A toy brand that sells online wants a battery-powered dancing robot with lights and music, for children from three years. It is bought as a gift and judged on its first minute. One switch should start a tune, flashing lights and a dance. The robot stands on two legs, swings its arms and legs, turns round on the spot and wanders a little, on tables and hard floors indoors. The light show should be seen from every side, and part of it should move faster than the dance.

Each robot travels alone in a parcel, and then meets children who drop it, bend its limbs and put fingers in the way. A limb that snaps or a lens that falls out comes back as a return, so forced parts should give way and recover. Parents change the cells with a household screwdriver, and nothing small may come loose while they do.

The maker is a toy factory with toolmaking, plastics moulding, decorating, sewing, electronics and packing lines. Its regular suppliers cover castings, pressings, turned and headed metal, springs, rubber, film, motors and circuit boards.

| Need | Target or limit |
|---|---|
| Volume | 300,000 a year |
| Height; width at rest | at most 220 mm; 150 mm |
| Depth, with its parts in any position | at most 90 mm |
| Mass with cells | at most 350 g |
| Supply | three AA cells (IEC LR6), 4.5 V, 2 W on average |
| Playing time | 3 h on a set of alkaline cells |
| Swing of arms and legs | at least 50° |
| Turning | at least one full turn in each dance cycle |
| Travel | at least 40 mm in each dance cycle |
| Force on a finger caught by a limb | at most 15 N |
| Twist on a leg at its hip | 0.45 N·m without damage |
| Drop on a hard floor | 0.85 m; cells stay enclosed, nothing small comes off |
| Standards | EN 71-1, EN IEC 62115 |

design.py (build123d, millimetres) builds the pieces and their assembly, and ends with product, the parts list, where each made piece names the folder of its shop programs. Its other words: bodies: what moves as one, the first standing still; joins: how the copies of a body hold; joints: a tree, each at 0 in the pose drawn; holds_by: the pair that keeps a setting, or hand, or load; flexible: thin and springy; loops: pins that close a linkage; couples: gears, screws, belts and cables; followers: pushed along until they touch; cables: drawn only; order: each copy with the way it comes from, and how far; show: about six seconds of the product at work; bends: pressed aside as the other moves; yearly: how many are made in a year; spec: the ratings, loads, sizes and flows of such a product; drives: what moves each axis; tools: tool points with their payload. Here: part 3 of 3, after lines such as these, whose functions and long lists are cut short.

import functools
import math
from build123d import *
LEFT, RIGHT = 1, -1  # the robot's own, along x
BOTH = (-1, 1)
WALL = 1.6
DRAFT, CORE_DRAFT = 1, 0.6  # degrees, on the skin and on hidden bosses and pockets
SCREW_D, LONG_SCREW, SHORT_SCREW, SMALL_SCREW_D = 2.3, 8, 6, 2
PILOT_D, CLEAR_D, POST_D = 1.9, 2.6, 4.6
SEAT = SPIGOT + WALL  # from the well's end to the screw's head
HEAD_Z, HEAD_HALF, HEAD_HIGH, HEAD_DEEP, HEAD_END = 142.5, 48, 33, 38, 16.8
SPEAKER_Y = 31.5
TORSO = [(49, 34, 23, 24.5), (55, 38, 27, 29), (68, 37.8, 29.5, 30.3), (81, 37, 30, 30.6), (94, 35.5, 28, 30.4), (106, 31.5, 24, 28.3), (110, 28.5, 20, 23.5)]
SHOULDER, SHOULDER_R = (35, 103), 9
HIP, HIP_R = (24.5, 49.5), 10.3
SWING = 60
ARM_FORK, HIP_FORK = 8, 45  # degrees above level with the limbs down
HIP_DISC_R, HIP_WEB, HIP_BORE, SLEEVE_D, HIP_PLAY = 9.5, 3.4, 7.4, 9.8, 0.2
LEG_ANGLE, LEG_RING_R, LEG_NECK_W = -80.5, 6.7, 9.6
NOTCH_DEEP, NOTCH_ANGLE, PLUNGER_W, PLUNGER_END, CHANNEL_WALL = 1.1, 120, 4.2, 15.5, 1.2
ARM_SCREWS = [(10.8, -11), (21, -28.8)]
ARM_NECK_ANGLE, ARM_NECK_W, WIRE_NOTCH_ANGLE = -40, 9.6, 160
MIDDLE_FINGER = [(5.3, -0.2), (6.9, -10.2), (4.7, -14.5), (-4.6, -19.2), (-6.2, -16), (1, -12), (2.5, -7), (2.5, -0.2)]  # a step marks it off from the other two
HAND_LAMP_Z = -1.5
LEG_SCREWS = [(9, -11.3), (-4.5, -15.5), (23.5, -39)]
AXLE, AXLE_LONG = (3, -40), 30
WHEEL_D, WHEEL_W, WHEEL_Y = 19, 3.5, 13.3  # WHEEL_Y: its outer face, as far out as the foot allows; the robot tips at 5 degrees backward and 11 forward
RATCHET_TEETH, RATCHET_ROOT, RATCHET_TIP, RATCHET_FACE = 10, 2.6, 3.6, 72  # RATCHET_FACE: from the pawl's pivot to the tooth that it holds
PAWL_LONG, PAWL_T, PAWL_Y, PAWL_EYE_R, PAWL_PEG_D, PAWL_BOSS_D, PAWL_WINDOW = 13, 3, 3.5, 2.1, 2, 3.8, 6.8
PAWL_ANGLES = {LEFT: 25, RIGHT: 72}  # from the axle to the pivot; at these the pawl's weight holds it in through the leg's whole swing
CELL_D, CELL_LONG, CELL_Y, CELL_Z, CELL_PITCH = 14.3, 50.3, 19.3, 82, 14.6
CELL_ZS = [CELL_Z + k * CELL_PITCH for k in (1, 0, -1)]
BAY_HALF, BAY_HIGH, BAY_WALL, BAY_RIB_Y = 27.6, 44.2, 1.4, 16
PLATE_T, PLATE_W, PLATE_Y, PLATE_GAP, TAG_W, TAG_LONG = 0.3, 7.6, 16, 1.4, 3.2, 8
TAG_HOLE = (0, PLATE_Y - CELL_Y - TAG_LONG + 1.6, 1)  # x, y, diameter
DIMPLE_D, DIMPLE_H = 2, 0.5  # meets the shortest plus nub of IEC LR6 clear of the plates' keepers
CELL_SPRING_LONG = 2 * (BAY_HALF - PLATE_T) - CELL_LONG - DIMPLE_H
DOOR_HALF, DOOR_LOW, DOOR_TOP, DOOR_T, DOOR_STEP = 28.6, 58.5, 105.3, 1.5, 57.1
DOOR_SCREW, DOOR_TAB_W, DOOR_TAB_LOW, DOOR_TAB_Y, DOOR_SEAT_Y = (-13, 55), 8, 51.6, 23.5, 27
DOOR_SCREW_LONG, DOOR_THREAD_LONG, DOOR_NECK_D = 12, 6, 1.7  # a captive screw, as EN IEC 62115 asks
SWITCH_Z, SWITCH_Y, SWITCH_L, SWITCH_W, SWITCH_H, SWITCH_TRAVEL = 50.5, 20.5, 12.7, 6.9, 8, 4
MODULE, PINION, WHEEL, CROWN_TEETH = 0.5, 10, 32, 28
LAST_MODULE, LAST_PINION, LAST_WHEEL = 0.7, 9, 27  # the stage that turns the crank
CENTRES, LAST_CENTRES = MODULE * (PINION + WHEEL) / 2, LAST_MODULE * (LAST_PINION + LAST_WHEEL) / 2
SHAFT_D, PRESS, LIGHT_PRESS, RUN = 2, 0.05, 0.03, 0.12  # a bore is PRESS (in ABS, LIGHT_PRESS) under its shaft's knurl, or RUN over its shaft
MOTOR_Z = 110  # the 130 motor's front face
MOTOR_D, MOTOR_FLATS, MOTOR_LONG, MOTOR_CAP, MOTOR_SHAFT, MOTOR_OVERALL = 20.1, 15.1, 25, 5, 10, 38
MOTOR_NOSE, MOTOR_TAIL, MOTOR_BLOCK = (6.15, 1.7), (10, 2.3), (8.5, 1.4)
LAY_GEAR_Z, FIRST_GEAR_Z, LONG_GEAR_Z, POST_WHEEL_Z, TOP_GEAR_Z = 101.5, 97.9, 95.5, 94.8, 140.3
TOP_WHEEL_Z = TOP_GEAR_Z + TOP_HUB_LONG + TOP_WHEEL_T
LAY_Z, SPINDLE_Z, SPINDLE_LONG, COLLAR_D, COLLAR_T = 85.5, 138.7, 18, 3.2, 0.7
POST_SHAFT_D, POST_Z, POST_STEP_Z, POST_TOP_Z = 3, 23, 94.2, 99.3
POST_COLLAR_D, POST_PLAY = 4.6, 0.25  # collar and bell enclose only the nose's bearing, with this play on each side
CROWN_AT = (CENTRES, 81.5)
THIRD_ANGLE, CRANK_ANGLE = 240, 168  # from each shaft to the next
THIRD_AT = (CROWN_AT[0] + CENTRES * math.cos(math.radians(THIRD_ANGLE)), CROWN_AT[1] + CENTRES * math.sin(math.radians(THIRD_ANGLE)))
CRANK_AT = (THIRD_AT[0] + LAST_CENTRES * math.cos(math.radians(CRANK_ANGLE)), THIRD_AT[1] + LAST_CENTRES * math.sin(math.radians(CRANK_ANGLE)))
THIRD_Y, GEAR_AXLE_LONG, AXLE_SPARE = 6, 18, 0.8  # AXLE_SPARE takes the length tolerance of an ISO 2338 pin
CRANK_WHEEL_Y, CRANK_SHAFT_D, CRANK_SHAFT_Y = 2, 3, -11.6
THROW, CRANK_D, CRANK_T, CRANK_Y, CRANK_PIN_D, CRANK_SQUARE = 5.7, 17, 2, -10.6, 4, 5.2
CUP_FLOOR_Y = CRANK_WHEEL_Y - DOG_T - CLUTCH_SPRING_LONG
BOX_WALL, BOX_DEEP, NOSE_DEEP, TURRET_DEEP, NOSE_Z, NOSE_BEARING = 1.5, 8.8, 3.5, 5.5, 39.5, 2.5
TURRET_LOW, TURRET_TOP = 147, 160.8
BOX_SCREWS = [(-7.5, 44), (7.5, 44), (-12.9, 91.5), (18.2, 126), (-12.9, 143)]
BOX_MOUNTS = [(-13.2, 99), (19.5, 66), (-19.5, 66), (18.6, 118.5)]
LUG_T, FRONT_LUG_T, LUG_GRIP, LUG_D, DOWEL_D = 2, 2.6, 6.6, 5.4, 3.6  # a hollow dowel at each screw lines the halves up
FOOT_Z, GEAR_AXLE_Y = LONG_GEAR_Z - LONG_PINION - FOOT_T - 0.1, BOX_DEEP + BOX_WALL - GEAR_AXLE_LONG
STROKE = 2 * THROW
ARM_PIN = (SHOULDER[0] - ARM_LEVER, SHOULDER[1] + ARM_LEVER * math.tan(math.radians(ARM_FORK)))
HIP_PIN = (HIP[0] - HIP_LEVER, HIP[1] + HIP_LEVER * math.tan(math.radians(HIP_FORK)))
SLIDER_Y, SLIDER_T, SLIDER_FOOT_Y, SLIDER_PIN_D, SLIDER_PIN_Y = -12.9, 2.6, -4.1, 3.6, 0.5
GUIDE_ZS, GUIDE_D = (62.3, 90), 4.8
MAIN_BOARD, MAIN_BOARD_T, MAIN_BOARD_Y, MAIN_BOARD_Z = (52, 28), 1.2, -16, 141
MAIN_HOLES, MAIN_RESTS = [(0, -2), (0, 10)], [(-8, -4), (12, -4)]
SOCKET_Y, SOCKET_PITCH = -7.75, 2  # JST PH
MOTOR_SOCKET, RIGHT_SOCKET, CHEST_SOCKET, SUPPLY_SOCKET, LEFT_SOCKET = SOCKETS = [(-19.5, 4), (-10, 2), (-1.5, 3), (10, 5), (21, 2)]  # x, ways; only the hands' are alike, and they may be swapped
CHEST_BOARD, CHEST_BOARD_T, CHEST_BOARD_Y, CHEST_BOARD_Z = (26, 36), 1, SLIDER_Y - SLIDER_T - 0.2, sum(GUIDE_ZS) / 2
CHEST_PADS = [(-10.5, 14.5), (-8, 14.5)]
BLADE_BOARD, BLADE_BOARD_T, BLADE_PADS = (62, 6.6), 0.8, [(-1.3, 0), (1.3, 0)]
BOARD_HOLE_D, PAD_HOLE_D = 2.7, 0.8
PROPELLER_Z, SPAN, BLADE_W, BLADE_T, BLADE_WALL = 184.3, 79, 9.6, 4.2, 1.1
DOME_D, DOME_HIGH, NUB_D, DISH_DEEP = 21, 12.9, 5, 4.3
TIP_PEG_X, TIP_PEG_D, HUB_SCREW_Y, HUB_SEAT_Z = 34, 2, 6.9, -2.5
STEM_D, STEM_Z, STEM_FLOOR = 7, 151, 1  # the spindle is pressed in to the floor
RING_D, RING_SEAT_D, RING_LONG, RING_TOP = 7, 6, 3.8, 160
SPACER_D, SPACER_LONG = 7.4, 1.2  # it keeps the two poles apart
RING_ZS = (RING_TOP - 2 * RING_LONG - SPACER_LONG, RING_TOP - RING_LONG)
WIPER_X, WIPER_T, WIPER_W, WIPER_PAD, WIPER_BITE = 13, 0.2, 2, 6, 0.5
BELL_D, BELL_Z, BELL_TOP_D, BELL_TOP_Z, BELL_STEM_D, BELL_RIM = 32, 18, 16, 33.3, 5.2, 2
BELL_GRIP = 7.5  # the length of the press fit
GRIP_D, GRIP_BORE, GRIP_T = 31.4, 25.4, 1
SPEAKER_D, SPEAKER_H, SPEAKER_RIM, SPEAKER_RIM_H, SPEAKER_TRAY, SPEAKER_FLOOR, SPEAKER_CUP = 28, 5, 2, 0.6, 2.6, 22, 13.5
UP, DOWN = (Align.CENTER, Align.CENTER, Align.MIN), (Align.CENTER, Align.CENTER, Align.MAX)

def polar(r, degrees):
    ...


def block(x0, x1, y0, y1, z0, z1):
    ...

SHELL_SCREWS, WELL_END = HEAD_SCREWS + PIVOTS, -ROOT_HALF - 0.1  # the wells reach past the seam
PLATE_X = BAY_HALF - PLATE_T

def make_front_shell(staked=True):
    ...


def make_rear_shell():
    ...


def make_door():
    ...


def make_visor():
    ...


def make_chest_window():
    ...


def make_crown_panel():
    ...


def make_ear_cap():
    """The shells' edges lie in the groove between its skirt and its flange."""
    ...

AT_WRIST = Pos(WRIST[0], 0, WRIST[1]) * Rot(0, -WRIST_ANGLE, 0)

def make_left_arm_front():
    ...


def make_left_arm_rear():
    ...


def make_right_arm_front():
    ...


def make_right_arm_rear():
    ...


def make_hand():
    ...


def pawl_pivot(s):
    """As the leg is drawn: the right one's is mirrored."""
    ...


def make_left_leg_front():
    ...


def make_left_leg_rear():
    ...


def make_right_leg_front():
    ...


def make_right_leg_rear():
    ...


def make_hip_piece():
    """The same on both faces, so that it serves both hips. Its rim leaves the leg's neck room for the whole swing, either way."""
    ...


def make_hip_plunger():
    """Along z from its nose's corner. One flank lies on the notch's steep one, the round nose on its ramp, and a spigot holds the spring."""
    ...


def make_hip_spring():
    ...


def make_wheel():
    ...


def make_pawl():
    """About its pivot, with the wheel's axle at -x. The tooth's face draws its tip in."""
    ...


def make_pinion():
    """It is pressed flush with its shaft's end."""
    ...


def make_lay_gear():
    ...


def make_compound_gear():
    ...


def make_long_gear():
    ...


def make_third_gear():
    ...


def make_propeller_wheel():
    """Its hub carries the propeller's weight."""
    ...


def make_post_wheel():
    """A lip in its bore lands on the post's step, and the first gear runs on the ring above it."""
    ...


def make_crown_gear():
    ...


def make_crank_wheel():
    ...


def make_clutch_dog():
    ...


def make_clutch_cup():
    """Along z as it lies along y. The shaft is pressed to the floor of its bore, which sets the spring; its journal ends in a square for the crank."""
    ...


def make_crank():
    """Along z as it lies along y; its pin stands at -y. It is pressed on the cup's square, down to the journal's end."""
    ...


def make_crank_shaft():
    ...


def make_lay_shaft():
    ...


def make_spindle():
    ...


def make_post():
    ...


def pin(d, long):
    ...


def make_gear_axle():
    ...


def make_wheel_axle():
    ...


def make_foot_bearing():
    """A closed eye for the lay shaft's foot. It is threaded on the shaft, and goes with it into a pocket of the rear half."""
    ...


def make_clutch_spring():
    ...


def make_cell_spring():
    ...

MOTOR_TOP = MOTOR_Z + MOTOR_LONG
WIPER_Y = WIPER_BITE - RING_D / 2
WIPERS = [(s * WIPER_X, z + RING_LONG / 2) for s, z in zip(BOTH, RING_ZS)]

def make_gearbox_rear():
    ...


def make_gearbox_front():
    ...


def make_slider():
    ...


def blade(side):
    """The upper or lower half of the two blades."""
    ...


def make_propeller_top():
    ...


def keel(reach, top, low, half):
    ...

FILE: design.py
def make_propeller_base():
    inner, stem, shoulder = BLADE_T / 2 - BLADE_WALL, PROPELLER_Z - STEM_Z, PROPELLER_Z - RING_TOP
    with BuildPart() as base:
        add(blade(-1))
        with BuildSketch(Plane.XZ) as dish:
            Polygon((0, 0), (DOME_D / 2, 0), (DOME_D / 2 - 0.2, -DISH_DEEP), (0, -DISH_DEEP), align=None)
            fillet(dish.vertices().group_by(Axis.Y)[0].sort_by(Axis.X)[-1], 1.2)
        revolve(axis=Axis.Z)
        add(keel(27, -1.8, 0.1 - DISH_DEEP, 3.4))  # the blades deepen toward the hub
        with Locations(*[(s * TIP_PEG_X, 0, -1.5) for s in BOTH]):
            Cone(1.7, 2.2, 2, align=DOWN)
        Cone(STEM_D / 2, STEM_D / 2 + 0.22, shoulder, align=DOWN)
        with Locations((0, 0, -shoulder)):  # carries the slip rings
            Cone(RING_SEAT_D / 2 - 0.1, RING_SEAT_D / 2 - 0.01, stem - shoulder, align=DOWN)
        chamfer(base.edges().group_by(Axis.Z)[0], 0.3)
        with BuildSketch():
            RectangleRounded(SPAN - 2 * BLADE_WALL, BLADE_W - 2 * BLADE_WALL, 2.4)
        extrude(amount=-inner, mode=Mode.SUBTRACT)
        add(keel(20, -0.9, 1.3 - DISH_DEEP, 2.2), mode=Mode.SUBTRACT)
        Cone(DOME_D / 2 - 1.5, DOME_D / 2 - 1.3, DISH_DEEP - 1.3, align=DOWN, mode=Mode.SUBTRACT)
        with Locations(*[(s * (BLADE_BOARD[0] / 2 + 0.7), 0, -inner) for s in BOTH]):  # end stops for the lamp strip
            Box(1.1, 4, inner - 0.1, align=UP)
        with Locations(*[(0, s * HUB_SCREW_Y, 0.5 - DISH_DEEP) for s in BOTH]):
            Cylinder(3.1, HUB_SEAT_Z + 0.7 + DISH_DEEP, align=UP)
        with Locations(*[(0, s * HUB_SCREW_Y, HUB_SEAT_Z) for s in BOTH]):
            Cylinder(2.05, 3, align=DOWN, mode=Mode.SUBTRACT)
            Cylinder(1.15, 2, align=UP, mode=Mode.SUBTRACT)
        with Locations(*[(s * TIP_PEG_X, 0, 0) for s in BOTH]):
            Cylinder(TIP_PEG_D / 2 + 0.04, 2.3, align=DOWN, mode=Mode.SUBTRACT)
        add(stem_room(), mode=Mode.SUBTRACT)
        add(wire_grooves(), mode=Mode.SUBTRACT)
        with Locations((0, 0, -stem)):  # pressed on the spindle's knurl
            Cylinder((SHAFT_D - LIGHT_PRESS) / 2, SPINDLE_Z + SPINDLE_LONG - STEM_Z, align=UP, mode=Mode.SUBTRACT)
            Cone(SHAFT_D / 2 + 0.3, SHAFT_D / 2 - 0.1, 0.4, align=UP, mode=Mode.SUBTRACT)
    return base.part


def stem_room():
    deep = PROPELLER_Z - SPINDLE_Z - SPINDLE_LONG - STEM_FLOOR
    lobes = Solid.extrude_taper(Face.make_rect(4.5, 1, Plane((0, 0, -deep))), (0, 0, deep), -CORE_DRAFT)  # they open into the wire grooves
    return Solid.make_cone(1.85, 2.2, deep, Plane((0, 0, -deep))).fuse(lobes)


def wire_grooves():
    """The leads from the slip rings run under the rings into the stem."""
    tops = [Face.make_rect(2.5, 1.1, Plane((s * 3.25, 0, RING_TOP - PROPELLER_Z))) for s in BOTH]
    return [Solid.extrude_taper(-top, (0, 0, -10), -CORE_DRAFT) for top in tops]


def make_slip_ring():
    with BuildPart() as ring:
        Cylinder(RING_D / 2, RING_LONG, align=UP)
        Hole(RING_SEAT_D / 2)
    return ring.part


def make_ring_spacer():
    with BuildPart() as spacer:
        Cylinder(SPACER_D / 2, SPACER_LONG, align=UP)
        Hole(RING_SEAT_D / 2)
    return spacer.part


def wiper_outline():
    pad, leaf, tip = WIPER_PAD / 2, WIPER_W / 2, WIPER_X + 2
    return [(-pad, -pad), (pad, -pad), (pad, -leaf), (tip, -leaf), (tip, leaf), (pad, leaf), (pad, pad), (-pad, pad), (-pad, leaf), (-pad - 3, leaf), (-pad - 3, -leaf), (-pad, -leaf)]


def make_wiper():
    with BuildPart() as wiper:
        with BuildSketch() as flat:
            Polygon(*wiper_outline(), align=None)
            fillet(flat.vertices(), 0.4)
            Circle(CLEAR_D / 2, mode=Mode.SUBTRACT)
        extrude(amount=WIPER_T)
    return wiper.part


def make_bell_foot():
    r, top, high, stem = BELL_D / 2, BELL_TOP_D / 2, BELL_TOP_Z - BELL_Z, NOSE_Z - POST_PLAY - BELL_Z
    bore, hub = (POST_SHAFT_D - LIGHT_PRESS) / 2, POST_Z - BELL_Z
    with BuildPart() as bell:
        with BuildSketch(Plane.XZ):
            with BuildLine():
                Polyline((GRIP_BORE / 2 + 0.3, 4), (GRIP_BORE / 2 + 0.5, 0), (r, 0), (r - 0.1, BELL_RIM), (r - 0.7, BELL_RIM + 0.3))
                SagittaArc((r - 0.7, BELL_RIM + 0.3), (top + 0.6, high - 0.8), -0.9)
                RadiusArc((top + 0.6, high - 0.8), (top - 1.2, high), -2.5)
                Polyline((top - 1.2, high), (BELL_STEM_D / 2 + 0.07, high), (BELL_STEM_D / 2, stem), (bore + 0.14, stem), (bore + 0.04, hub + BELL_GRIP + 0.3), (bore, hub + BELL_GRIP), (bore, hub), (0, hub), (0, hub - 1.4), (2.9, hub - 1.4), (3.1, high - WALL), (top - 0.9, high - WALL))
                SagittaArc((top - 0.9, high - WALL), (GRIP_BORE / 2 + 0.3, 4), 0.7)
            make_face()
        revolve(axis=Axis.Z)
    return bell.part


def make_grip_ring():
    with BuildPart() as ring:
        Cylinder(GRIP_D / 2, GRIP_T, align=UP)
        Hole(GRIP_BORE / 2)
    return ring.part


# ---- Contacts and boards


def plate_outline(cells, tag):
    half, low = (cells * CELL_PITCH - PLATE_GAP) / 2, PLATE_Y - CELL_Y
    ear = [(-TAG_W / 2, low), (-TAG_W / 2, low - TAG_LONG), (TAG_W / 2, low - TAG_LONG), (TAG_W / 2, low)]
    return [(-half, low), *ear * tag, (half, low), (half, low + 3.5), (half - 3, low + PLATE_W - 1), (3 - half, low + PLATE_W - 1), (-half, low + 3.5)]


def dimple_xs(cells):
    return [(k - (cells - 1) / 2) * CELL_PITCH for k in range(cells)]


def plate(cells, tag):
    with BuildPart() as part:
        with BuildSketch() as flat:
            Polygon(*plate_outline(cells, tag), align=None)
            fillet(flat.vertices(), 0.5)
            if tag:
                with Locations(TAG_HOLE[:2]):
                    Circle(TAG_HOLE[2] / 2, mode=Mode.SUBTRACT)
        extrude(amount=PLATE_T)
        for z, mode in ((PLATE_T, Mode.ADD), (0, Mode.SUBTRACT)):
            with Locations(*[(x, 0, z) for x in dimple_xs(cells)]):
                Cone(DIMPLE_D / 2 + DIMPLE_H, DIMPLE_D / 2, DIMPLE_H, align=UP, mode=mode)
    return part.part


def make_link_plate():
    return plate(2, False)


def make_end_plate():
    return plate(1, True)


def board(size, thick, holes, pads):
    with BuildPart() as part:
        with BuildSketch():
            Rectangle(*size)
            for places, d in ((holes, BOARD_HOLE_D), (pads, PAD_HOLE_D)):
                if places:
                    with Locations(*places):
                        Circle(d / 2, mode=Mode.SUBTRACT)
        extrude(amount=thick)
    return part.part


def pin_xs(x, ways):
    return [x + (k - (ways - 1) / 2) * SOCKET_PITCH for k in range(ways)]


def make_main_board():
    return board(MAIN_BOARD, MAIN_BOARD_T, MAIN_HOLES, [(x, SOCKET_Y) for socket in SOCKETS for x in pin_xs(*socket)])


def make_chest_board():
    return board(CHEST_BOARD, CHEST_BOARD_T, [(0, z - CHEST_BOARD_Z) for z in GUIDE_ZS], [])


def make_blade_board():
    return board(BLADE_BOARD, BLADE_BOARD_T, [], BLADE_PADS)

# ---- Bought parts


def screw(d, long):
    head, high = round(1.9 * d, 1), 0.83 * d
    with BuildPart() as part:
        with BuildSketch(Plane.XZ):
            Polygon((0, -long), (0.1 * d, -long), (d / 2, 0.8 * d - long), (d / 2, 0), (head / 2, 0), (head / 2, 0.48 * d), (0.33 * head, high), (0, high), align=None)
        revolve(axis=Axis.Z)
        with BuildSketch(Plane.XY.offset(high)):  # cross recess
            Rectangle(d, 0.22 * d)
            Rectangle(0.22 * d, d)
        extrude(amount=-0.4 * d, mode=Mode.SUBTRACT)
    return part.part


def make_long_screw():
    return screw(SCREW_D, LONG_SCREW)


def make_short_screw():
    return screw(SCREW_D, SHORT_SCREW)


def make_small_screw():
    return screw(SMALL_SCREW_D, SHORT_SCREW)


def make_door_screw():
    with BuildPart() as part:
        add(screw(SCREW_D, DOOR_SCREW_LONG))
        with BuildSketch(Plane.XZ):  # the neck
            neck, end = DOOR_NECK_D / 2, DOOR_THREAD_LONG - DOOR_SCREW_LONG
            Polygon((neck, 0), (SCREW_D, 0), (SCREW_D, end), (neck, end), align=None)
        revolve(axis=Axis.Z, mode=Mode.SUBTRACT)
    return part.part


def make_motor():
    """Shaft down, flats toward x."""
    with BuildPart() as motor:
        with BuildSketch():
            Circle(MOTOR_D / 2)
            Rectangle(MOTOR_FLATS, MOTOR_D + 1, mode=Mode.INTERSECT)
        extrude(amount=MOTOR_LONG)
        fillet(motor.edges().group_by(Axis.Z)[0], 0.6)
        Cylinder(MOTOR_NOSE[0] / 2, MOTOR_NOSE[1], align=DOWN)
        with Locations((0, 0, MOTOR_LONG)):
            Cylinder(MOTOR_TAIL[0] / 2, MOTOR_TAIL[1], align=UP)
        side = -MOTOR_FLATS / 2
        add(block(side, side - MOTOR_BLOCK[1], -MOTOR_BLOCK[0] / 2, MOTOR_BLOCK[0] / 2, MOTOR_LONG - MOTOR_CAP, MOTOR_LONG))
        add([block(side, side - 4, s * 2.8, s * 3.2, MOTOR_LONG - 3.5, MOTOR_LONG - 1.5) for s in BOTH])  # terminals
        Hole(SHAFT_D / 2 + 0.02)
    return motor.part


def make_motor_shaft():
    return pin(SHAFT_D, MOTOR_OVERALL)


def make_cell():
    with BuildPart() as cell:
        Cylinder(CELL_D / 2, CELL_LONG - 1.2, align=UP)
        chamfer(cell.edges().filter_by(GeomType.CIRCLE), 0.45)
        Cylinder(2.55, CELL_LONG, align=UP)
    return cell.part


def make_lamp():
    with BuildPart() as lamp:
        with Locations((0, 0, 1)):
            Cylinder(1.5, 4.16, align=UP)
        fillet(lamp.edges().group_by(Axis.Z)[-1], 1.4)
        Cylinder(1.9, 1, align=UP)
        with Locations((0, -1.25), (0, 1.25)):
            Box(0.5, 0.5, 4, align=DOWN)
    return lamp.part


def make_switch_body():
    with BuildPart() as body:
        Box(SWITCH_L, SWITCH_W, SWITCH_H, align=UP)
        with Locations((0, 0, SWITCH_H)):
            Box(4.2 + SWITCH_TRAVEL, 3.2, 2, mode=Mode.SUBTRACT)
        with Locations((-4.7, 0), (0, 0), (4.7, 0)):
            Box(1.2, 0.4, 3.2, align=DOWN)
    return body.part


def make_switch_lever():
    with BuildPart() as lever:
        with Locations((-SWITCH_TRAVEL / 2, 0, SWITCH_H - 0.95)):
            Box(4, 3, 4.95, align=UP)
    return lever.part


def make_speaker_basket():
    a, b, g = SPEAKER_D / 2 - SPEAKER_RIM - 0.8, SPEAKER_FLOOR / 2 - 1, -SPEAKER_RIM_H
    with BuildPart() as basket:
        with BuildSketch(Plane.XZ):
            Polygon((0, -SPEAKER_TRAY), (b, -SPEAKER_TRAY), (a, g), (SPEAKER_D / 2 - SPEAKER_RIM, g), (SPEAKER_D / 2 - SPEAKER_RIM, 0), (SPEAKER_D / 2, 0), (SPEAKER_D / 2, g - 0.5), (a + 0.5, g - 0.5), (b + 0.4, -SPEAKER_TRAY - 0.5), (SPEAKER_CUP / 2, -SPEAKER_TRAY - 0.5), (SPEAKER_CUP / 2, -SPEAKER_H), (0, -SPEAKER_H), align=None)
        revolve(axis=Axis.Z)
        with Locations((0, 8.6, -SPEAKER_TRAY - 0.4)):  # solder pads
            Box(5, 2.6, 0.7, align=DOWN)
    return basket.part


def make_speaker_cone():
    a, g, low = SPEAKER_D / 2 - SPEAKER_RIM, -SPEAKER_RIM_H, 0.6 - SPEAKER_TRAY
    with BuildPart() as cone:
        with BuildSketch(Plane.XZ):
            curve = [(a - 0.02, g), (a - 2.5, g), (4.8, low), (0, low + 1.2)]
            Polygon(*curve, *[(r, z + 0.25) for r, z in reversed(curve)], align=None)
        revolve(axis=Axis.Z)
    return cone.part


def make_socket(ways=2):
    """JST PH, side entry; its pins stand about the origin and it opens toward -y."""
    half = pin_xs(0, ways)[-1] + 1.95
    with BuildPart() as socket:
        add(block(-half, half, -6.25, 1.35, 0, 4.8))
        add([block(0.6 - half, half - 0.6, -7, -1.25, 0.6, 3.9), block(2.45 - half, half - 2.45, -7, -2.5, 3, 5)], mode=Mode.SUBTRACT)
        with Locations(*[(x, 0) for x in pin_xs(0, ways)]):
            Box(0.5, 0.5, 3.4, align=DOWN)
    return socket.part


def make_plug(ways=2):
    half = pin_xs(0, ways)[-1] + 1.9
    with BuildPart() as plug:
        add([block(0.54 - half, half - 0.54, -7, -1.25, 0.59, 3.91), block(-half, half, -8.1, -6.3, 0.2, 4.6)])
        add(block(2.5 - half, half - 2.5, -7, -2.7, 3, 4.6))  # key
    return plug.part


# ---- Places


def meshed(angle, teeth, toward, other):
    """The angle of a gear that lies in the direction toward from a mate which stands at angle."""
    return toward + 180 + 180 / other - (angle - toward) * teeth / other


THIRD_TURN = meshed(0, LAST_WHEEL, 180 - CRANK_ANGLE, LAST_PINION)
CROWN_TURN = meshed(THIRD_TURN, WHEEL, 180 - THIRD_ANGLE, PINION)
LONG_TURN = 270 + (CROWN_TURN + 180 / CROWN_TEETH - 270) * CROWN_TEETH / PINION
FIRST_TURN = meshed(LONG_TURN, WHEEL, 180, PINION)
LAY_TURN = meshed(FIRST_TURN, WHEEL, 0, PINION)
MOTOR_TURN = meshed(LAY_TURN, WHEEL, 180, PINION)
POST_TURN = meshed(LONG_TURN, PINION, 180, WHEEL)
SPINDLE_TURN = meshed(LAY_TURN, PINION, 180, WHEEL)


def rearward(at, y, turn=0):
    """A place with its z along +y."""
    return Pos(at[0], y, at[1]) * Rot(-90, 0, 0) * Rot(0, 0, turn)


def forward(at, y, turn=0):
    """A place with its z along -y."""
    return Pos(at[0], y, at[1]) * Rot(90, 0, 0) * Rot(0, 0, turn)


def standing(x, z, turn=0):
    return Pos(x, 0, z) * Rot(0, 0, turn)


def limb(pivot, s):
    return Pos(s * pivot[0], 0, pivot[1])


def turned(pivot, s):
    """The place of a piece that serves both sides, turned about for the right one."""
    return limb(pivot, s) * Rot(0, 0, 90 - 90 * s)


def on_limb(pivot, s, at):
    return s * (pivot[0] + at[0]), pivot[1] + at[1]


def in_thigh(s, r):
    """A place in the thigh's channel, with its z away from the hip."""
    return turned(HIP, s) * Rot(0, 90 - LEG_ANGLE, 0) * Pos(0, 0, r)


def in_bay(s, x, z):
    """A place in the cell bay, with its z pointing away from the end wall on side s and its y toward the door."""
    return Pos(s * x, CELL_Y, z) * Rot(0, -90 * s, 0)


def at_socket(socket):
    return ON_MAIN_BOARD * Pos(socket[0], SOCKET_Y, MAIN_BOARD_T)


SIDES = (LEFT, RIGHT)
SPRING_SIDES = (1, -1, 1)
ON_MAIN_BOARD = forward((0, MAIN_BOARD_Z), MAIN_BOARD_Y)

if __name__ == "__main__":
    long_screw, short_screw, small_screw = make_long_screw(), make_short_screw(), make_small_screw()
    ear_cap, hand, lamp, hip_piece, wheel, wheel_axle = make_ear_cap(), make_hand(), make_lamp(), make_hip_piece(), make_wheel(), make_wheel_axle()
    hip_plunger, hip_spring, pawl = make_hip_plunger(), make_hip_spring(), make_pawl()
    pinion, gear_axle, slip_ring, wiper = make_pinion(), make_gear_axle(), make_slip_ring(), make_wiper()
    cell, cell_spring, link_plate, end_plate, socket, plug = make_cell(), make_cell_spring(), make_link_plate(), make_end_plate(), make_socket(), make_plug()
    assembly = Compound(children=[
        Pos() * make_rear_shell(),  # Rear shell-1
        Pos() * make_front_shell(),  # Front shell-1
        Pos() * make_visor(),  # Visor-1
        Pos() * make_chest_window(),  # Chest window-1
        Pos() * make_crown_panel(),  # Crown panel-1
        *[Pos(s * HEAD_HALF, 0, HEAD_Z) * Rot(0, 90 * s, 0) * ear_cap for s in SIDES],  # Ear cap
        Pos() * make_door(),  # Battery door-1
        limb(SHOULDER, LEFT) * make_left_arm_front(),  # Left arm front-1
        limb(SHOULDER, LEFT) * make_left_arm_rear(),  # Left arm rear-1
        limb(SHOULDER, RIGHT) * make_right_arm_front(),  # Right arm front-1
        limb(SHOULDER, RIGHT) * make_right_arm_rear(),  # Right arm rear-1
        *[turned(SHOULDER, s) * AT_WRIST * hand for s in SIDES],  # Hand
        *[turned(SHOULDER, s) * AT_WRIST * Pos(0, 0, HAND_LAMP_Z - 0.5) * Rot(0, 180, 0) * lamp for s in SIDES],  # Hand lamp
        limb(HIP, LEFT) * make_left_leg_front(),  # Left leg front-1
        limb(HIP, LEFT) * make_left_leg_rear(),  # Left leg rear-1
        limb(HIP, RIGHT) * make_right_leg_front(),  # Right leg front-1
        limb(HIP, RIGHT) * make_right_leg_rear(),  # Right leg rear-1
        *[turned(HIP, s) * hip_piece for s in SIDES],  # Hip piece
        *[in_thigh(s, HIP_DISC_R - NOTCH_DEEP) * hip_plunger for s in SIDES],  # Hip plunger
        *[in_thigh(s, PLUNGER_END) * hip_spring for s in SIDES],  # Hip spring
        *[rearward(on_limb(HIP, s, AXLE), -(AXLE_LONG + AXLE_SPARE) / 2) * wheel_axle for s in SIDES],  # Wheel axle
        *[place(on_limb(HIP, s, AXLE), y, PAWL_ANGLES[s] + RATCHET_FACE) * wheel for s in SIDES for place, y in ((rearward, -WHEEL_Y), (forward, WHEEL_Y))],  # Wheel
        *[forward(on_limb(HIP, s, pawl_pivot(s)), PAWL_Y, PAWL_ANGLES[s]) * pawl for s in SIDES],  # Pawl
        Pos() * make_gearbox_rear(),  # Gearbox rear-1
        Pos() * make_gearbox_front(),  # Gearbox front-1
        standing(0, MOTOR_Z) * make_motor(),  # Motor-1
        standing(0, MOTOR_Z - MOTOR_SHAFT) * make_motor_shaft(),  # Motor shaft-1
        standing(0, MOTOR_Z - MOTOR_SHAFT, MOTOR_TURN) * pinion,  # Pinion-1
        standing(CENTRES, TOP_GEAR_Z, LAY_TURN) * pinion,  # Pinion-2
        standing(CENTRES, LAY_Z) * make_lay_shaft(),  # Lay shaft-1
        standing(CENTRES, LAY_GEAR_Z, LAY_TURN) * make_lay_gear(),  # Lay gear-1
        standing(0, FIRST_GEAR_Z, FIRST_TURN) * make_compound_gear(),  # Compound gear-1
        rearward(THIRD_AT, THIRD_Y, THIRD_TURN) * make_third_gear(),  # Third gear-1
        standing(CENTRES, LONG_GEAR_Z, LONG_TURN) * make_long_gear(),  # Long gear-1
        standing(CENTRES, FOOT_Z) * make_foot_bearing(),  # Foot bearing-1
        standing(0, POST_WHEEL_Z, POST_TURN) * make_post_wheel(),  # Post wheel-1
        standing(0, POST_Z) * make_post(),  # Post-1
        standing(0, BELL_Z) * make_bell_foot(),  # Bell foot-1
        standing(0, BELL_Z - GRIP_T) * make_grip_ring(),  # Grip ring-1
        rearward(CROWN_AT, 0, CROWN_TURN) * make_crown_gear(),  # Crown gear-1
        *[rearward(at, GEAR_AXLE_Y) * gear_axle for at in (CROWN_AT, THIRD_AT)],  # Gear axle
        rearward(CRANK_AT, CRANK_SHAFT_Y) * make_crank_shaft(),  # Crank shaft-1
        rearward(CRANK_AT, CRANK_WHEEL_Y) * make_crank_wheel(),  # Crank wheel-1
        rearward(CRANK_AT, CRANK_WHEEL_Y) * make_clutch_dog(),  # Clutch dog-1
        rearward(CRANK_AT, CUP_FLOOR_Y) * make_clutch_spring(),  # Clutch spring-1
        rearward(CRANK_AT, 0) * make_clutch_cup(),  # Clutch cup-1
        rearward(CRANK_AT, 0) * make_crank(),  # Crank-1
        Pos() * make_slider(),  # Slider-1
        standing(0, SPINDLE_Z) * make_spindle(),  # Spindle-1
        standing(0, TOP_WHEEL_Z, SPINDLE_TURN) * make_propeller_wheel(),  # Propeller wheel-1
        standing(0, PROPELLER_Z) * make_propeller_base(),  # Propeller base-1
        standing(0, PROPELLER_Z) * make_propeller_top(),  # Propeller top-1
        standing(0, PROPELLER_Z - BLADE_T / 2 + BLADE_WALL) * make_blade_board(),  # Blade board-1
        *[standing(0, z) * slip_ring for z in RING_ZS],  # Slip ring
        standing(0, RING_ZS[0] + RING_LONG) * make_ring_spacer(),  # Ring spacer-1
        *[forward(at, WIPER_Y, 180 * (at[0] > 0)) * wiper for at in WIPERS],  # Wiper
        ON_MAIN_BOARD * make_main_board(),  # Main board-1
        *[at_socket(at) * socket for at in (RIGHT_SOCKET, LEFT_SOCKET)],  # Socket
        at_socket(CHEST_SOCKET) * make_socket(CHEST_SOCKET[1]),  # Chest socket-1
        at_socket(MOTOR_SOCKET) * make_socket(MOTOR_SOCKET[1]),  # Motor socket-1
        at_socket(SUPPLY_SOCKET) * make_socket(SUPPLY_SOCKET[1]),  # Supply socket-1
        *[at_socket(at) * plug for at in (RIGHT_SOCKET, LEFT_SOCKET)],  # Plug
        at_socket(CHEST_SOCKET) * make_plug(CHEST_SOCKET[1]),  # Chest plug-1
        at_socket(MOTOR_SOCKET) * make_plug(MOTOR_SOCKET[1]),  # Motor plug-1
        at_socket(SUPPLY_SOCKET) * make_plug(SUPPLY_SOCKET[1]),  # Supply plug-1
        forward((0, CHEST_BOARD_Z), CHEST_BOARD_Y) * make_chest_board(),  # Chest board-1
        rearward((0, HEAD_Z), SPEAKER_Y) * make_speaker_basket(),  # Speaker basket-1
        rearward((0, HEAD_Z), SPEAKER_Y) * make_speaker_cone(),  # Speaker cone-1
        rearward((0, SWITCH_Z), SWITCH_Y - SWITCH_H) * make_switch_body(),  # Switch body-1
        rearward((0, SWITCH_Z), SWITCH_Y - SWITCH_H) * make_switch_lever(),  # Switch lever-1
        *[in_bay(s, BAY_HALF, CELL_Z - s * CELL_PITCH / 2) * link_plate for s in SIDES],  # Link plate
        *[in_bay(s, BAY_HALF, CELL_Z + s * CELL_PITCH) * end_plate for s in SIDES],  # End plate
        *[in_bay(s, PLATE_X, z) * cell_spring for s, z in zip(SPRING_SIDES, CELL_ZS)],  # Cell spring
        *[in_bay(s, PLATE_X - CELL_SPRING_LONG, z) * cell for s, z in zip(SPRING_SIDES, CELL_ZS)],  # Cell
        *[rearward(at, WELL_END + SEAT) * long_screw for at in SHELL_SCREWS],  # Long screw
        *[rearward(on_limb(SHOULDER, s, at), SEAT) * long_screw for s in SIDES for at in ARM_SCREWS],  # Long screw
        *[rearward(on_limb(HIP, s, at), SEAT) * long_screw for s in SIDES for at in LEG_SCREWS],  # Long screw
        *[forward(at, 0) * long_screw for at in BOX_MOUNTS],  # Long screw
        *[forward(at, -FRONT_LUG_T) * long_screw for at in BOX_SCREWS],  # Long screw
        rearward(DOOR_SCREW, DOOR_SEAT_Y) * make_door_screw(),  # Door screw-1
        *[forward(at, WIPER_Y - WIPER_T) * short_screw for at in WIPERS],  # Short screw
        *[forward((0, z), CHEST_BOARD_Y - CHEST_BOARD_T) * short_screw for z in GUIDE_ZS],  # Short screw
        *[ON_MAIN_BOARD * Pos(x, y, MAIN_BOARD_T) * short_screw for x, y in MAIN_HOLES],  # Short screw
        *[Pos(0, s * HUB_SCREW_Y, PROPELLER_Z + HUB_SEAT_Z) * Rot(180, 0, 0) * small_screw for s in BOTH],  # Small screw
    ])


# ---- The product

STAGE, LAST_STAGE = WHEEL / PINION, LAST_WHEEL / LAST_PINION
WIRE_D = 0.8
SWITCH_PIN_Y = SWITCH_Y - SWITCH_H - 3
PLUG_Y, PLUG_Z = MAIN_BOARD_Y - MAIN_BOARD_T - 2.25, MAIN_BOARD_Z + SOCKET_Y - 8.1
PLUGS = ["Plug-1", "Plug-2", "Chest plug-1", "Motor plug-1", "Supply plug-1"]
PLUG_SOCKETS = [plug.replace("Plug", "Socket").replace("plug", "socket") for plug in PLUGS]
NAMES = {LEFT: "left", RIGHT: "right"}
AHEAD, BEHIND, ABOVE, BELOW = [0, -1, 0], [0, 1, 0], [0, 0, 1], [0, 0, -1]


def copies(name, first, last=None):
    return [f"{name}-{k}" for k in range(first, (last or first) + 1)]


def made(material, finish, *names, **more):
    return {name: {"folder": name.lower().replace(" ", "_"), "material": material, "finish": finish, **more} for name in names}


def hinge(name, at, axis, on="body", **more):
    return {"name": name, "type": "hinge", "on": on, "moves": name, "at": at, "axis": axis, **more}


def on_y(at, y=0):
    return [at[0], y, at[1]]


def gears(follows, drive, ratio, wheel, driver):
    return {"follows": follows, "drive": drive, "ratio": ratio, "between": [wheel, driver]}


def slot(slotted, pinned, at, y, along):
    return {"between": [slotted, pinned], "type": "slot", "at": on_y(at, y), "axis": [0, 1, 0], "along": on_y(along)}


def put(names, way=None, travel=30, **more):
    return {"put": names if isinstance(names, list) else [names], **({"from": way, "travel": travel} if way else {}), **more}


def lead(pole, points, d=WIRE_D):
    """A red (+1) or black (-1) wire through points, each (body, x, y, z)."""
    spots = [Vector(p[1:]) for p in points]
    ways = [(b - a).normalized() for a, b in zip([spots[0], *spots], [*spots[1:], spots[-1]])]
    return {"d": d, "finish": "red plastic" if pole > 0 else "black plastic", "through": [[p[0], list(p[1:]), list(w)] for p, w in zip(points, ways)]}


def from_plug(socket, ways, pole, points):
    """ways: the plug's ways for the minus and the plus lead."""
    x = pin_xs(*socket)[ways[pole > 0] - 1]
    return [("body", x, PLUG_Y, PLUG_Z), ("body", x, PLUG_Y + 0.2, PLUG_Z - 1.3), *[("body", px + pole * 0.5, y, z) for px, y, z in points]]


def hand_lead(s, pole):
    """Down the neck, a slack loop, then round the shoulder's hub and past both screws to the lamp."""
    socket, arm = (LEFT_SOCKET if s == LEFT else RIGHT_SOCKET), f"{NAMES[s]} shoulder"
    trunk = from_plug(socket, (1, 2), pole, [(s * 15.2, -16.5, 121.3), (s * 17.6, -9, 118), (s * 17.6, -5, 112), (s * 19, -1, 107.4)])
    trunk += fixed([(s * x, y + pole * 0.5, z) for x, y, z in ((21.6, 3.6, 106), (22, 5, 101.5), (23.4, 2.6, 99.8))])
    root = [polar(r, a) for r, a in ((11.2, WIRE_NOTCH_ANGLE + 9), (9.4, WIRE_NOTCH_ANGLE + 2), (6.9, 146), (6.4, 110), (6.4, 70), (6.4, 30), (6.6, -10), (10.5, ARM_NECK_ANGLE + 2))]
    inside = [(*at, 1.05 + pole * 0.42) for at in root] + [(*at, -2 + pole * 0.5) for at in ((13, -6.9), (15.3, -10.5), (16.3, -17), (21, -22.5), (25, -28.5), (24, -32.3))]
    end = (AT_WRIST * Pos(0, 0, HAND_LAMP_Z + 3.3)).position
    inside += [(22.4, -34.3, pole * 1.25), (end.X, end.Z, pole * 1.25)]
    return lead(pole, trunk + [(arm, s * (SHOULDER[0] + x), y, SHOULDER[1] + z) for x, z, y in inside])


def fixed(points):
    return [("body", *p) for p in points]


def limb_steps(s):
    side, k = NAMES[s].capitalize(), 1 + (s == RIGHT)
    hand_way = list((turned(SHOULDER, s) * AT_WRIST).z_axis.direction)
    return [
        {"group": f"{side} hand", "steps": [put(f"Hand-{k}"), put(f"Hand lamp-{k}", hand_way, 15)]},
        {"group": f"{side} arm", "steps": [put(f"{side} arm front-1"), put(f"@{side} hand", BEHIND), put(f"{side} arm rear-1", BEHIND), put(copies("Long screw", 7 + 2 * k, 8 + 2 * k), BEHIND)]},
        {"group": f"{side} plunger", "steps": [put(f"Hip plunger-{k}"), put(f"Hip spring-{k}", list(in_thigh(s, 0).z_axis.direction), 10)]},
        {"group": f"{side} leg", "steps": [put(f"{side} leg front-1"), put([f"Hip piece-{k}", f"Wheel axle-{k}"], BEHIND, 40), put(f"@{side} plunger", BEHIND),
                                           put(f"Wheel-{2 * k - 1}", BEHIND), put(f"Pawl-{k}", BEHIND), put(f"Wheel-{2 * k}", BEHIND),
                                           put(f"{side} leg rear-1", BEHIND), put(copies("Long screw", 10 + 3 * k, 12 + 3 * k), BEHIND)]},
    ]


WHITE, BLACK, BLUE, GEAR = "#f4f4f6 plastic", "#17181b plastic", "#1463dc translucent plastic", "#ece8dc plastic"
ACETAL, WIRE_STEEL = "acetal (POM)", "cold-heading steel C10C"
MOTOR = "small brushed DC motor 130, 1.5 to 4.5 V, 8700 rpm at 3 V, knurled shaft"
SWITCH = "slide switch SPDT, 12.7 x 6.9, 4 mm travel, lever 4"
IN_BODY = {"Rear shell": 1, "Front shell": 1, "Visor": 1, "Chest window": 1, "Crown panel": 1, "Ear cap": 2, "Battery door": 1, "Gearbox rear": 1, "Gearbox front": 1, "Motor": 1, "Gear axle": 2,
           "Foot bearing": 1, "Wiper": 2, "Main board": 1, "Chest board": 1, "Speaker basket": 1, "Speaker cone": 1, "Switch body": 1, "Link plate": 2, "End plate": 2, "Cell spring": 3, "Cell": 3,
           "Long screw": 8, "Short screw": 6, "Door screw": 1}
SPEAKER = "small loudspeaker 28 x 5, 8 ohm, 0.5 W"

product = {
    "name": "Dancing robot with light and music",
    "yearly": 300000,
    "pieces": {
        **made("ABS", WHITE, "Front shell", set=True),
        **made("ABS", WHITE, "Rear shell", "Battery door", "Bell foot"),
        **made("ABS", WHITE, *[f"{side} {part}" for side in ("Left", "Right") for part in ("arm front", "arm rear", "leg front", "leg rear")]),
        **made("ABS", BLACK, "Crown panel", "Hip piece"),
        **made("PA6", BLACK, "Gearbox rear", "Gearbox front"),  # they are the bearings, and bear grease
        **made("ABS", "#1348c4 plastic", "Ear cap"),
        **made("ABS", BLUE, "Propeller top", "Propeller base", "Visor", "Chest window"),
        **made("PC", BLUE, "Hand"),
        **made(ACETAL, GEAR, "Pinion", "Lay gear", "Compound gear", "Long gear", "Third gear", "Post wheel", "Propeller wheel", "Crown gear", "Crank wheel"),
        **made(ACETAL, BLACK, "Clutch cup", "Crank", "Slider", "Wheel", "Hip plunger"),
        **made("PA6", GEAR, "Clutch dog", "Foot bearing", "Pawl", "Ring spacer"),
        **made("rubber NR", "black rubber", "Grip ring"),
        **made(WIRE_STEEL, "nickel", "Lay shaft", "Spindle", "Crank shaft"),
        **made("bolt steel 23MnB4", "nickel", "Post"),
        **made("spring steel", "steel", "Clutch spring", "Hip spring"),
        **made("spring steel", "nickel", "Cell spring"),
        **made("brass C260", "brass", "Slip ring"),
        **made("phosphor bronze", "bronze", "Wiper", flexible=True),
        **made("steel DC01", "nickel", "Link plate", "End plate"),
        **made("FR4", "green", "Main board", "Chest board", "Blade board"),
        "Motor": {"bought": MOTOR, "material": "steel", "finish": "zinc steel", "grams": 16.6},
        "Motor shaft": {"bought": MOTOR, "material": "steel", "finish": "steel", "grams": 0.4},
        "Switch body": {"bought": SWITCH, "material": "zinc steel", "finish": "zinc steel", "grams": 1.54},
        "Switch lever": {"bought": SWITCH, "material": "pom", "finish": "#b01c1c plastic", "grams": 0.3},
        "Speaker basket": {"bought": SPEAKER, "material": "zinc steel", "finish": "zinc steel", "grams": 5.3},
        "Speaker cone": {"bought": SPEAKER, "material": "polyester film", "finish": "black", "grams": 0.16, "flexible": True},
        **{name: {"bought": f"JST PH side-entry socket, {ways} ways, 2 A", "material": "PA6", "finish": "white plastic", "grams": 0.075 * ways}
           for name, ways in (("Socket", 2), ("Chest socket", 3), ("Motor socket", 4), ("Supply socket", 5))},
        **{name: {"bought": f"JST PH keyed plug, {ways} ways, 2 A", "material": "PA6", "finish": "white plastic", "grams": 0.05 * ways}
           for name, ways in (("Plug", 2), ("Chest plug", 3), ("Motor plug", 4), ("Supply plug", 5))},
        "Hand lamp": {"bought": "LED 3", "finish": "clear"},
        "Cell": {"bought": "CELL AA", "grams": 23},
        "Gear axle": {"bought": f"ISO2338 2x{GEAR_AXLE_LONG}"},
        "Wheel axle": {"bought": f"ISO2338 2x{AXLE_LONG}"},
        "Long screw": {"bought": f"TAPPING {SCREW_D}x{LONG_SCREW}"},
        "Short screw": {"bought": f"TAPPING {SCREW_D}x{SHORT_SCREW}"},
        "Small screw": {"bought": f"TAPPING {SMALL_SCREW_D}x{SHORT_SCREW}"},
        "Door screw": {"bought": f"captive tapping screw {SCREW_D} x {DOOR_SCREW_LONG}, pan head, neck {DOOR_NECK_D}", "material": "steel", "finish": "zinc steel", "grams": 0.45,
                       "threads": [{"male": True, "d": SCREW_D, "pitch": -1, "from": [0, 0, DOOR_THREAD_LONG - DOOR_SCREW_LONG], "to": [0, 0, -DOOR_SCREW_LONG]}]},
    },
    "bodies": {
        "post": ["Post-1", "Post wheel-1", "Bell foot-1", "Grip ring-1"],
        "body": [*[copy for name, count in IN_BODY.items() for copy in copies(name, 1, count)], *copies("Long screw", 19, 27), *PLUG_SOCKETS, *PLUGS],
        "crank": ["Crank shaft-1", "Crank wheel-1", "Clutch dog-1", "Clutch spring-1", "Clutch cup-1", "Crank-1"],  # the clutch shut; when it slips, the dog lifts and the wheel turns on the shaft
        "slider": ["Slider-1"],
        "left shoulder": ["Left arm front-1", "Left arm rear-1", "Hand-1", "Hand lamp-1", *copies("Long screw", 9, 10)],
        "right shoulder": ["Right arm front-1", "Right arm rear-1", "Hand-2", "Hand lamp-2", *copies("Long screw", 11, 12)],
        "left hip": ["Left leg front-1", "Left leg rear-1", "Hip piece-1", "Hip plunger-1", "Hip spring-1", "Wheel axle-1", *copies("Long screw", 13, 15)],
        "right hip": ["Right leg front-1", "Right leg rear-1", "Hip piece-2", "Hip plunger-2", "Hip spring-2", "Wheel axle-2", *copies("Long screw", 16, 18)],
        **{f"heel wheel {k}": [f"Wheel-{k}"] for k in range(1, 5)},
        **{f"{NAMES[s]} pawl": [f"Pawl-{k}"] for k, s in enumerate(SIDES, 1)},
        "third gear": ["Third gear-1"],
        "crown gear": ["Crown gear-1"],
        "long gear": ["Long gear-1"],
        "first gear": ["Compound gear-1"],
        "lay shaft": ["Lay shaft-1", "Lay gear-1", "Pinion-2"],
        "motor": ["Motor shaft-1", "Pinion-1"],
        "propeller": ["Spindle-1", "Propeller wheel-1", "Propeller base-1", "Propeller top-1", "Blade board-1", *copies("Slip ring", 1, 2), "Ring spacer-1", *copies("Small screw", 1, 2)],
        "switch": ["Switch lever-1"],
    },
    "joins": [
        *[["Front shell-1", lens, how] for lens in ("Visor-1", "Chest window-1") for how in ("stake", "glue")],  # four pegs hold each lens, and its hidden flange is cemented all round
        ["Speaker basket-1", "Rear shell-1", "glue"], ["Battery door-1", "Rear shell-1", "snap"],
        ["Hand lamp-1", "Hand-1", "glue"], ["Hand lamp-2", "Hand-2", "glue"],
        ["Pinion-1", "Motor shaft-1", "press"], ["Pinion-2", "Lay shaft-1", "press"], ["Lay gear-1", "Lay shaft-1", "press"],
        ["Post wheel-1", "Post-1", "press"], ["Bell foot-1", "Post-1", "press"], ["Grip ring-1", "Bell foot-1", "glue"],
        ["Clutch cup-1", "Crank shaft-1", "press"], ["Crank-1", "Clutch cup-1", "press"], ["Propeller wheel-1", "Spindle-1", "press"], ["Propeller base-1", "Spindle-1", "press"],
        *[[axle, "Gearbox rear-1", "press"] for axle in copies("Gear axle", 1, 2)], ["Wheel axle-1", "Left leg front-1", "press"], ["Wheel axle-2", "Right leg front-1", "press"],
        ["Propeller top-1", "Propeller base-1", "glue"],  # solvent cement along the seam makes each blade a closed box
        *[[ring, "Propeller base-1", "glue"] for ring in copies("Slip ring", 1, 2)],
        ["Cell spring-1", "End plate-1", "solder"], ["Cell spring-2", "Link plate-2", "solder"], ["Cell spring-3", "Link plate-1", "solder"],
        *[[f"{name} plate-{k}", "Rear shell-1", "glue"] for name in ("Link", "End") for k in (1, 2)],
        *[[socket, "Main board-1", "solder"] for socket in PLUG_SOCKETS],
        *[[plug, socket, "press"] for plug, socket in zip(PLUGS, PLUG_SOCKETS)],  # the plugs' own friction lock; they pull out by hand
    ],
    "joints": [
        {"name": "spin", "type": "hinge", "on": "post", "moves": "body", "at": [0, 0, NOSE_Z], "axis": ABOVE},
        hinge("crank", on_y(CRANK_AT), [0, 1, 0]),
        {"name": "slider", "type": "slide", "on": "body", "moves": "slider", "at": [0, SLIDER_Y, GUIDE_ZS[1]], "axis": BELOW, "range": [0, STROKE]},
        *[hinge(f"{NAMES[s]} {name}", [s * x, 0, z], [0, -s, 0], range=[0, SWING]) for name, (x, z) in (("shoulder", SHOULDER), ("hip", HIP)) for s in SIDES],
        *[hinge(f"heel wheel {k + 1}", on_y(on_limb(HIP, s, AXLE)), [0, 1, 0], f"{NAMES[s]} hip") for k, s in enumerate((LEFT, LEFT, RIGHT, RIGHT))],
        # As the legs spread the left foot holds and the right one rolls; as they close the right one holds and draws the left after it: a step of up to 60 each cycle
        *[hinge(f"{NAMES[s]} pawl", on_y(on_limb(HIP, s, pawl_pivot(s)), PAWL_Y - PAWL_T / 2), [0, 1, 0], f"{NAMES[s]} hip", range=[-1, 9]) for s in SIDES],
        hinge("third gear", on_y(THIRD_AT), [0, 1, 0]),
        hinge("crown gear", on_y(CROWN_AT), [0, 1, 0]),
        hinge("long gear", [CENTRES, 0, LONG_GEAR_Z], ABOVE),
        hinge("first gear", [0, 0, FIRST_GEAR_Z], ABOVE),
        hinge("lay shaft", [CENTRES, 0, LAY_GEAR_Z], ABOVE),
        hinge("motor", [0, 0, MOTOR_Z], ABOVE),
        hinge("propeller", [0, 0, TURRET_LOW], ABOVE),
        {"name": "switch", "type": "slide", "on": "body", "moves": "switch", "at": [0, SWITCH_Y, SWITCH_Z], "axis": [1, 0, 0], "range": [0, SWITCH_TRAVEL], "holds_by": ["Switch lever-1", "Switch body-1"]},
    ],
    "loops": [
        slot("slider", "crank", (CRANK_AT[0], CRANK_AT[1] + THROW), SLIDER_Y - 1, (1, 0)),
        # Cones in V grooves: an arm that is forced clicks out at 0.04 N m, over ten times its weight's torque, and is clicked back by hand
        *[slot(f"{NAMES[s]} shoulder", "slider", (s * ARM_PIN[0], ARM_PIN[1]), -2, polar(1, 90 + s * (90 - ARM_FORK))) for s in SIDES],
        # A leg that is forced outward, or that closes on a finger, lifts its plunger at 0.09 N m and is free at 0.13 (12.6 N at the hip ball's edge).
        # One that is forced inward, or that spreads against a finger, is free at 0.064; the next stroke clicks it back. It is drawn shut
        *[slot(f"{NAMES[s]} hip", "slider", (s * HIP_PIN[0], HIP_PIN[1]), -2, polar(1, 90 + s * (90 - HIP_FORK))) for s in SIDES],
    ],
    "couples": [
        gears("third gear", "crank", -LAST_STAGE, "Third gear-1", "Crank wheel-1"),
        gears("crown gear", "third gear", -STAGE, "Crown gear-1", "Third gear-1"),
        gears("long gear", "crown gear", CROWN_TEETH / PINION, "Long gear-1", "Crown gear-1"),
        gears("spin", "long gear", 1 / STAGE, "Post wheel-1", "Long gear-1"),
        gears("first gear", "long gear", -STAGE, "Compound gear-1", "Long gear-1"),
        gears("lay shaft", "first gear", -STAGE, "Lay gear-1", "Compound gear-1"),
        gears("propeller", "lay shaft", -1 / STAGE, "Propeller wheel-1", "Pinion-2"),
        gears("motor", "lay shaft", -STAGE, "Pinion-1", "Lay gear-1"),
    ],
    "followers": [{"joint": f"{NAMES[s]} pawl", "between": [f"Pawl-{k}", f"Wheel-{2 * k}"], "toward": -1} for k, s in enumerate(SIDES, 1)],
    # The motor gives 0.76 mN m at 9500 rpm. Through 881 to 1 at 0.85 a stage that is 0.25 N m at the crank, where standing up takes 0.08.
    # The greased clutch starts to lift at 0.2 and slips at 0.24, with 21 to 28 MPa in the teeth of the last two stages; acetal bears 30 over and over, and yields at 65.
    # Bell and propeller have no clutch: a stalled motor puts 19 to 26 MPa in the post wheel's teeth, and a twist of 0.34 N m on the bell 34 to 46.
    # All bearings but the pawls' are plain and greased; the fastest, the lay shaft's, run at 0.3 m/s under 0.1 MPa.
    "drives": [{"joint": "crank", "by": ["Motor-1", "Motor shaft-1"], "rated": 0.18, "peak": 0.24, "speed": 60}],
    "tools": [{"on": f"Hand-{k}", "at": list((turned(SHOULDER, s) * AT_WRIST * Pos(on_y(MIDDLE_FINGER[3]))).position), "payload_kg": 0} for k, s in enumerate(SIDES, 1)],  # the claws carry nothing
    "bends": [["Wiper-1", "Slip ring-1"], ["Wiper-2", "Slip ring-2"]],

    # One rail: 4.5 V from three AA cells, 0.45 A on average, 1.3 A with the motor stalled; wires and plugs bear 2 A.
    # The slide switch breaks the plus lead and so stops everything. On the main board follow a MOSFET against reversed cells and a 1.1 A resettable fuse.
    # Motor plug: the motor through its own 0.35 A resettable fuse, and the propeller's lamps through wipers and rings. The two hands' plugs: their lamps, from one transistor.
    # Chest plug: its lamps, from their transistor. Supply plug: cells and switch, and the speaker, from the voice chip's transistor. There are no sensors, brakes or encoders.
    "cables": [
        lead(1, fixed([(-BAY_HALF + 0.15, 9.3, CELL_ZS[2]), (-25.5, 7, 63), (-17, 7, 58.5), (-9, 7.5, 52.5), (-4, 7.6, SWITCH_Z), (0, SWITCH_PIN_Y, SWITCH_Z)])),
        lead(1, from_plug(SUPPLY_SOCKET, (1, 2), 1, [(10, -16.5, 120.5), (16.5, -11.5, 118.5), (17, -6.5, 113), (17.5, -1, 108), (22.5, 6.5, 104), (23.5, 7.5, 90), (24, 7.5, 68), (21.5, 7.3, 61.5), (14, 7, 58), (7.5, 7.5, 53.5)]) + fixed([(4.7, SWITCH_PIN_Y, SWITCH_Z)])),
        lead(-1, from_plug(SUPPLY_SOCKET, (1, 2), -1, [(10, -16.5, 120.5), (16.5, -11.5, 118.5), (17, -6.5, 113), (17.5, 0.5, 108), (24, 6, 105), (26.5, 7, 101)]) + fixed([(BAY_HALF - 0.15, 9.3, CELL_ZS[0])])),
        *[lead(p, from_plug(SUPPLY_SOCKET, (4, 5), p, [(15.5, -18.5, 121.8), (21.5, -13, 122.5), (24.5, -6, 125), (23, 10, 128), (8, 22, 131)]) + fixed([(1.3 * p, SPEAKER_Y - SPEAKER_TRAY - 1.1, HEAD_Z - 8.6)])) for p in BOTH],
        *[lead(p, from_plug(MOTOR_SOCKET, (1, 2), p, [(-21, -16, 122.3), (-19, -9, 125)]) + fixed([(-15, 3 * p - 1, 131), (-11.3, 3 * p, MOTOR_TOP - 2.5)])) for p in BOTH],
        lead(-1, from_plug(MOTOR_SOCKET, (3, 4), -1, [(-16.5, -16.5, 122.3), (-14.5, -13.5, 125), (-18, -12, 137), (-19.5, -8, 148)]) + fixed([(-WIPER_X - 5, WIPER_Y - WIPER_T, WIPERS[0][1])])),
        lead(1, from_plug(MOTOR_SOCKET, (3, 4), 1, [(-16.5, -16.5, 122.3), (-14.5, -13.5, 125), (-18, -12, 137), (-13, -11, 151), (0, -10, 156), (15, -9, 157)]) + fixed([(WIPER_X + 5, WIPER_Y - WIPER_T, WIPERS[1][1])])),
        *[lead(p, from_plug(CHEST_SOCKET, (1, 3), p, [(-1.5, -17.3, 119.5), (-3.5, -14, 115.5), (-7, -13.4, 111), (-9, -14.5, 106.5), (-9.3, -18.5, 101)]) + fixed([(x, -18.5, CHEST_BOARD_Z + z + 3), (x, CHEST_BOARD_Y - CHEST_BOARD_T, CHEST_BOARD_Z + z)])) for p, (x, z) in zip(BOTH, CHEST_PADS)],
        *[lead(p, [("propeller", p * x, 0, h) for x, h in ((2.7, z + 0.3), (2.55, z + 1.2), (2.45, RING_TOP - 2.2), (1.3, RING_TOP + 1), (1.3, PROPELLER_Z - 1))], 0.7) for p, z in zip(BOTH, RING_ZS)],
        *[hand_lead(s, p) for s in SIDES for p in BOTH],
    ],
    "order": [
        {"group": "propeller", "steps": [put("Propeller base-1"), put("Blade board-1", ABOVE), put("Propeller top-1", ABOVE), put(copies("Small screw", 1, 2), BELOW), put("Slip ring-2", BELOW), put("Ring spacer-1", BELOW),
                                         put("Slip ring-1", BELOW), put("Crown panel-1", BELOW), put("Spindle-1", BELOW), put("Propeller wheel-1", BELOW)]},
        {"group": "lay shaft", "steps": [put("Lay shaft-1"), put("Lay gear-1", BELOW), put("Pinion-2", ABOVE), put("Long gear-1", BELOW), put("Foot bearing-1", BELOW)]},
        {"group": "motor", "steps": [put(["Motor-1", "Motor shaft-1"]), put("Pinion-1", BELOW)]},
        {"group": "post", "steps": [put("Post-1"), put("Bell foot-1", BELOW), put("Grip ring-1", BELOW), put("Post wheel-1", ABOVE), put("Compound gear-1", ABOVE)]},
        {"group": "clutch", "steps": [put("Crank shaft-1"), put("Crank wheel-1", AHEAD), put("Clutch dog-1", AHEAD), put("Clutch spring-1", AHEAD), put("Clutch cup-1", AHEAD)]},
        # The rear half lies on its back, and takes the shafts one by one; the lay shaft's gears roll into mesh as it is lowered
        {"group": "gearbox", "steps": [put("Gearbox rear-1"), put(copies("Gear axle", 1, 2), AHEAD), put("Third gear-1", AHEAD), put("@clutch", AHEAD),
                                       put("@post", AHEAD), put("@motor", AHEAD), put("@propeller", AHEAD, 50), put("@lay shaft", AHEAD), put("Crown gear-1", AHEAD),
                                       put(copies("Wiper", 1, 2), AHEAD), put(copies("Short screw", 1, 2), AHEAD), put("Gearbox front-1", AHEAD), put(copies("Long screw", 23, 27), AHEAD), put("Crank-1", AHEAD)]},
        *limb_steps(LEFT), *limb_steps(RIGHT),
        {"group": "main board", "steps": [put("Main board-1"), put(PLUG_SOCKETS, AHEAD)]},
        {"group": "front", "steps": [put("Front shell-1"), put(["Visor-1", "Chest window-1"], BEHIND, 50)]},
        {"group": "minus contact", "steps": [put("End plate-1"), put("Cell spring-1", [-1, 0, 0], 10)]},
        {"group": "left link", "steps": [put("Link plate-1"), put("Cell spring-3", [-1, 0, 0], 10)]},
        {"group": "right link", "steps": [put("Link plate-2"), put("Cell spring-2", [1, 0, 0], 10)]},
        put("Rear shell-1"), put("@minus contact", BEHIND), put("@left link", BEHIND), put("@right link", BEHIND), put("End plate-2", BEHIND),
        put(["Switch body-1", "Switch lever-1"], AHEAD, 40), put(["Speaker basket-1", "Speaker cone-1"], AHEAD, 40),
        put("@gearbox", AHEAD, 50), put(copies("Long screw", 19, 22), AHEAD),
        put("@Left arm", AHEAD), put("@Right arm", AHEAD), put("@Left leg", AHEAD, 40), put("@Right leg", AHEAD, 40),
        put("Slider-1", AHEAD), put("Chest board-1", AHEAD), put(copies("Short screw", 3, 4), AHEAD),
        put("@main board", AHEAD), put(copies("Short screw", 5, 6), AHEAD), put(PLUGS, BELOW, 6),
        put(copies("Ear cap", 1, 2), AHEAD, 45), put("@front", AHEAD, 60), put(copies("Long screw", 1, 8), BEHIND, 45),
        *[put(cell, BEHIND) for cell in copies("Cell", 1, 3)],
        put("Battery door-1", [0, 1, -0.4], 20, turn={"at": [0, TORSO[-2][3], DOOR_TOP], "axis": [1, 0, 0], "angle": 24}), put("Door screw-1", BEHIND),
    ],
    "show": [{"move": {"switch": SWITCH_TRAVEL}, "seconds": 0.3}, {"light": True, "seconds": 0.3}, {"move": {"crank": -360}, "seconds": 6, "steady": True}],
    "spec": {"grams": 316, "size": [None, 76, 198], "volts": 4.5, "watts": 2, "run_hours": 3,
             "work": [{"drive": "crank", "by": "motor", "out": "slider", "travel": STROKE, "newtons": 14, "rated": 180}],  # the legs lift the robot off its bell foot
             "loads": [{"joint": f"{NAMES[s]} hip", "newton_metres": 0.45} for s in SIDES]},  # a proof load; the hip release lets go well before it
}
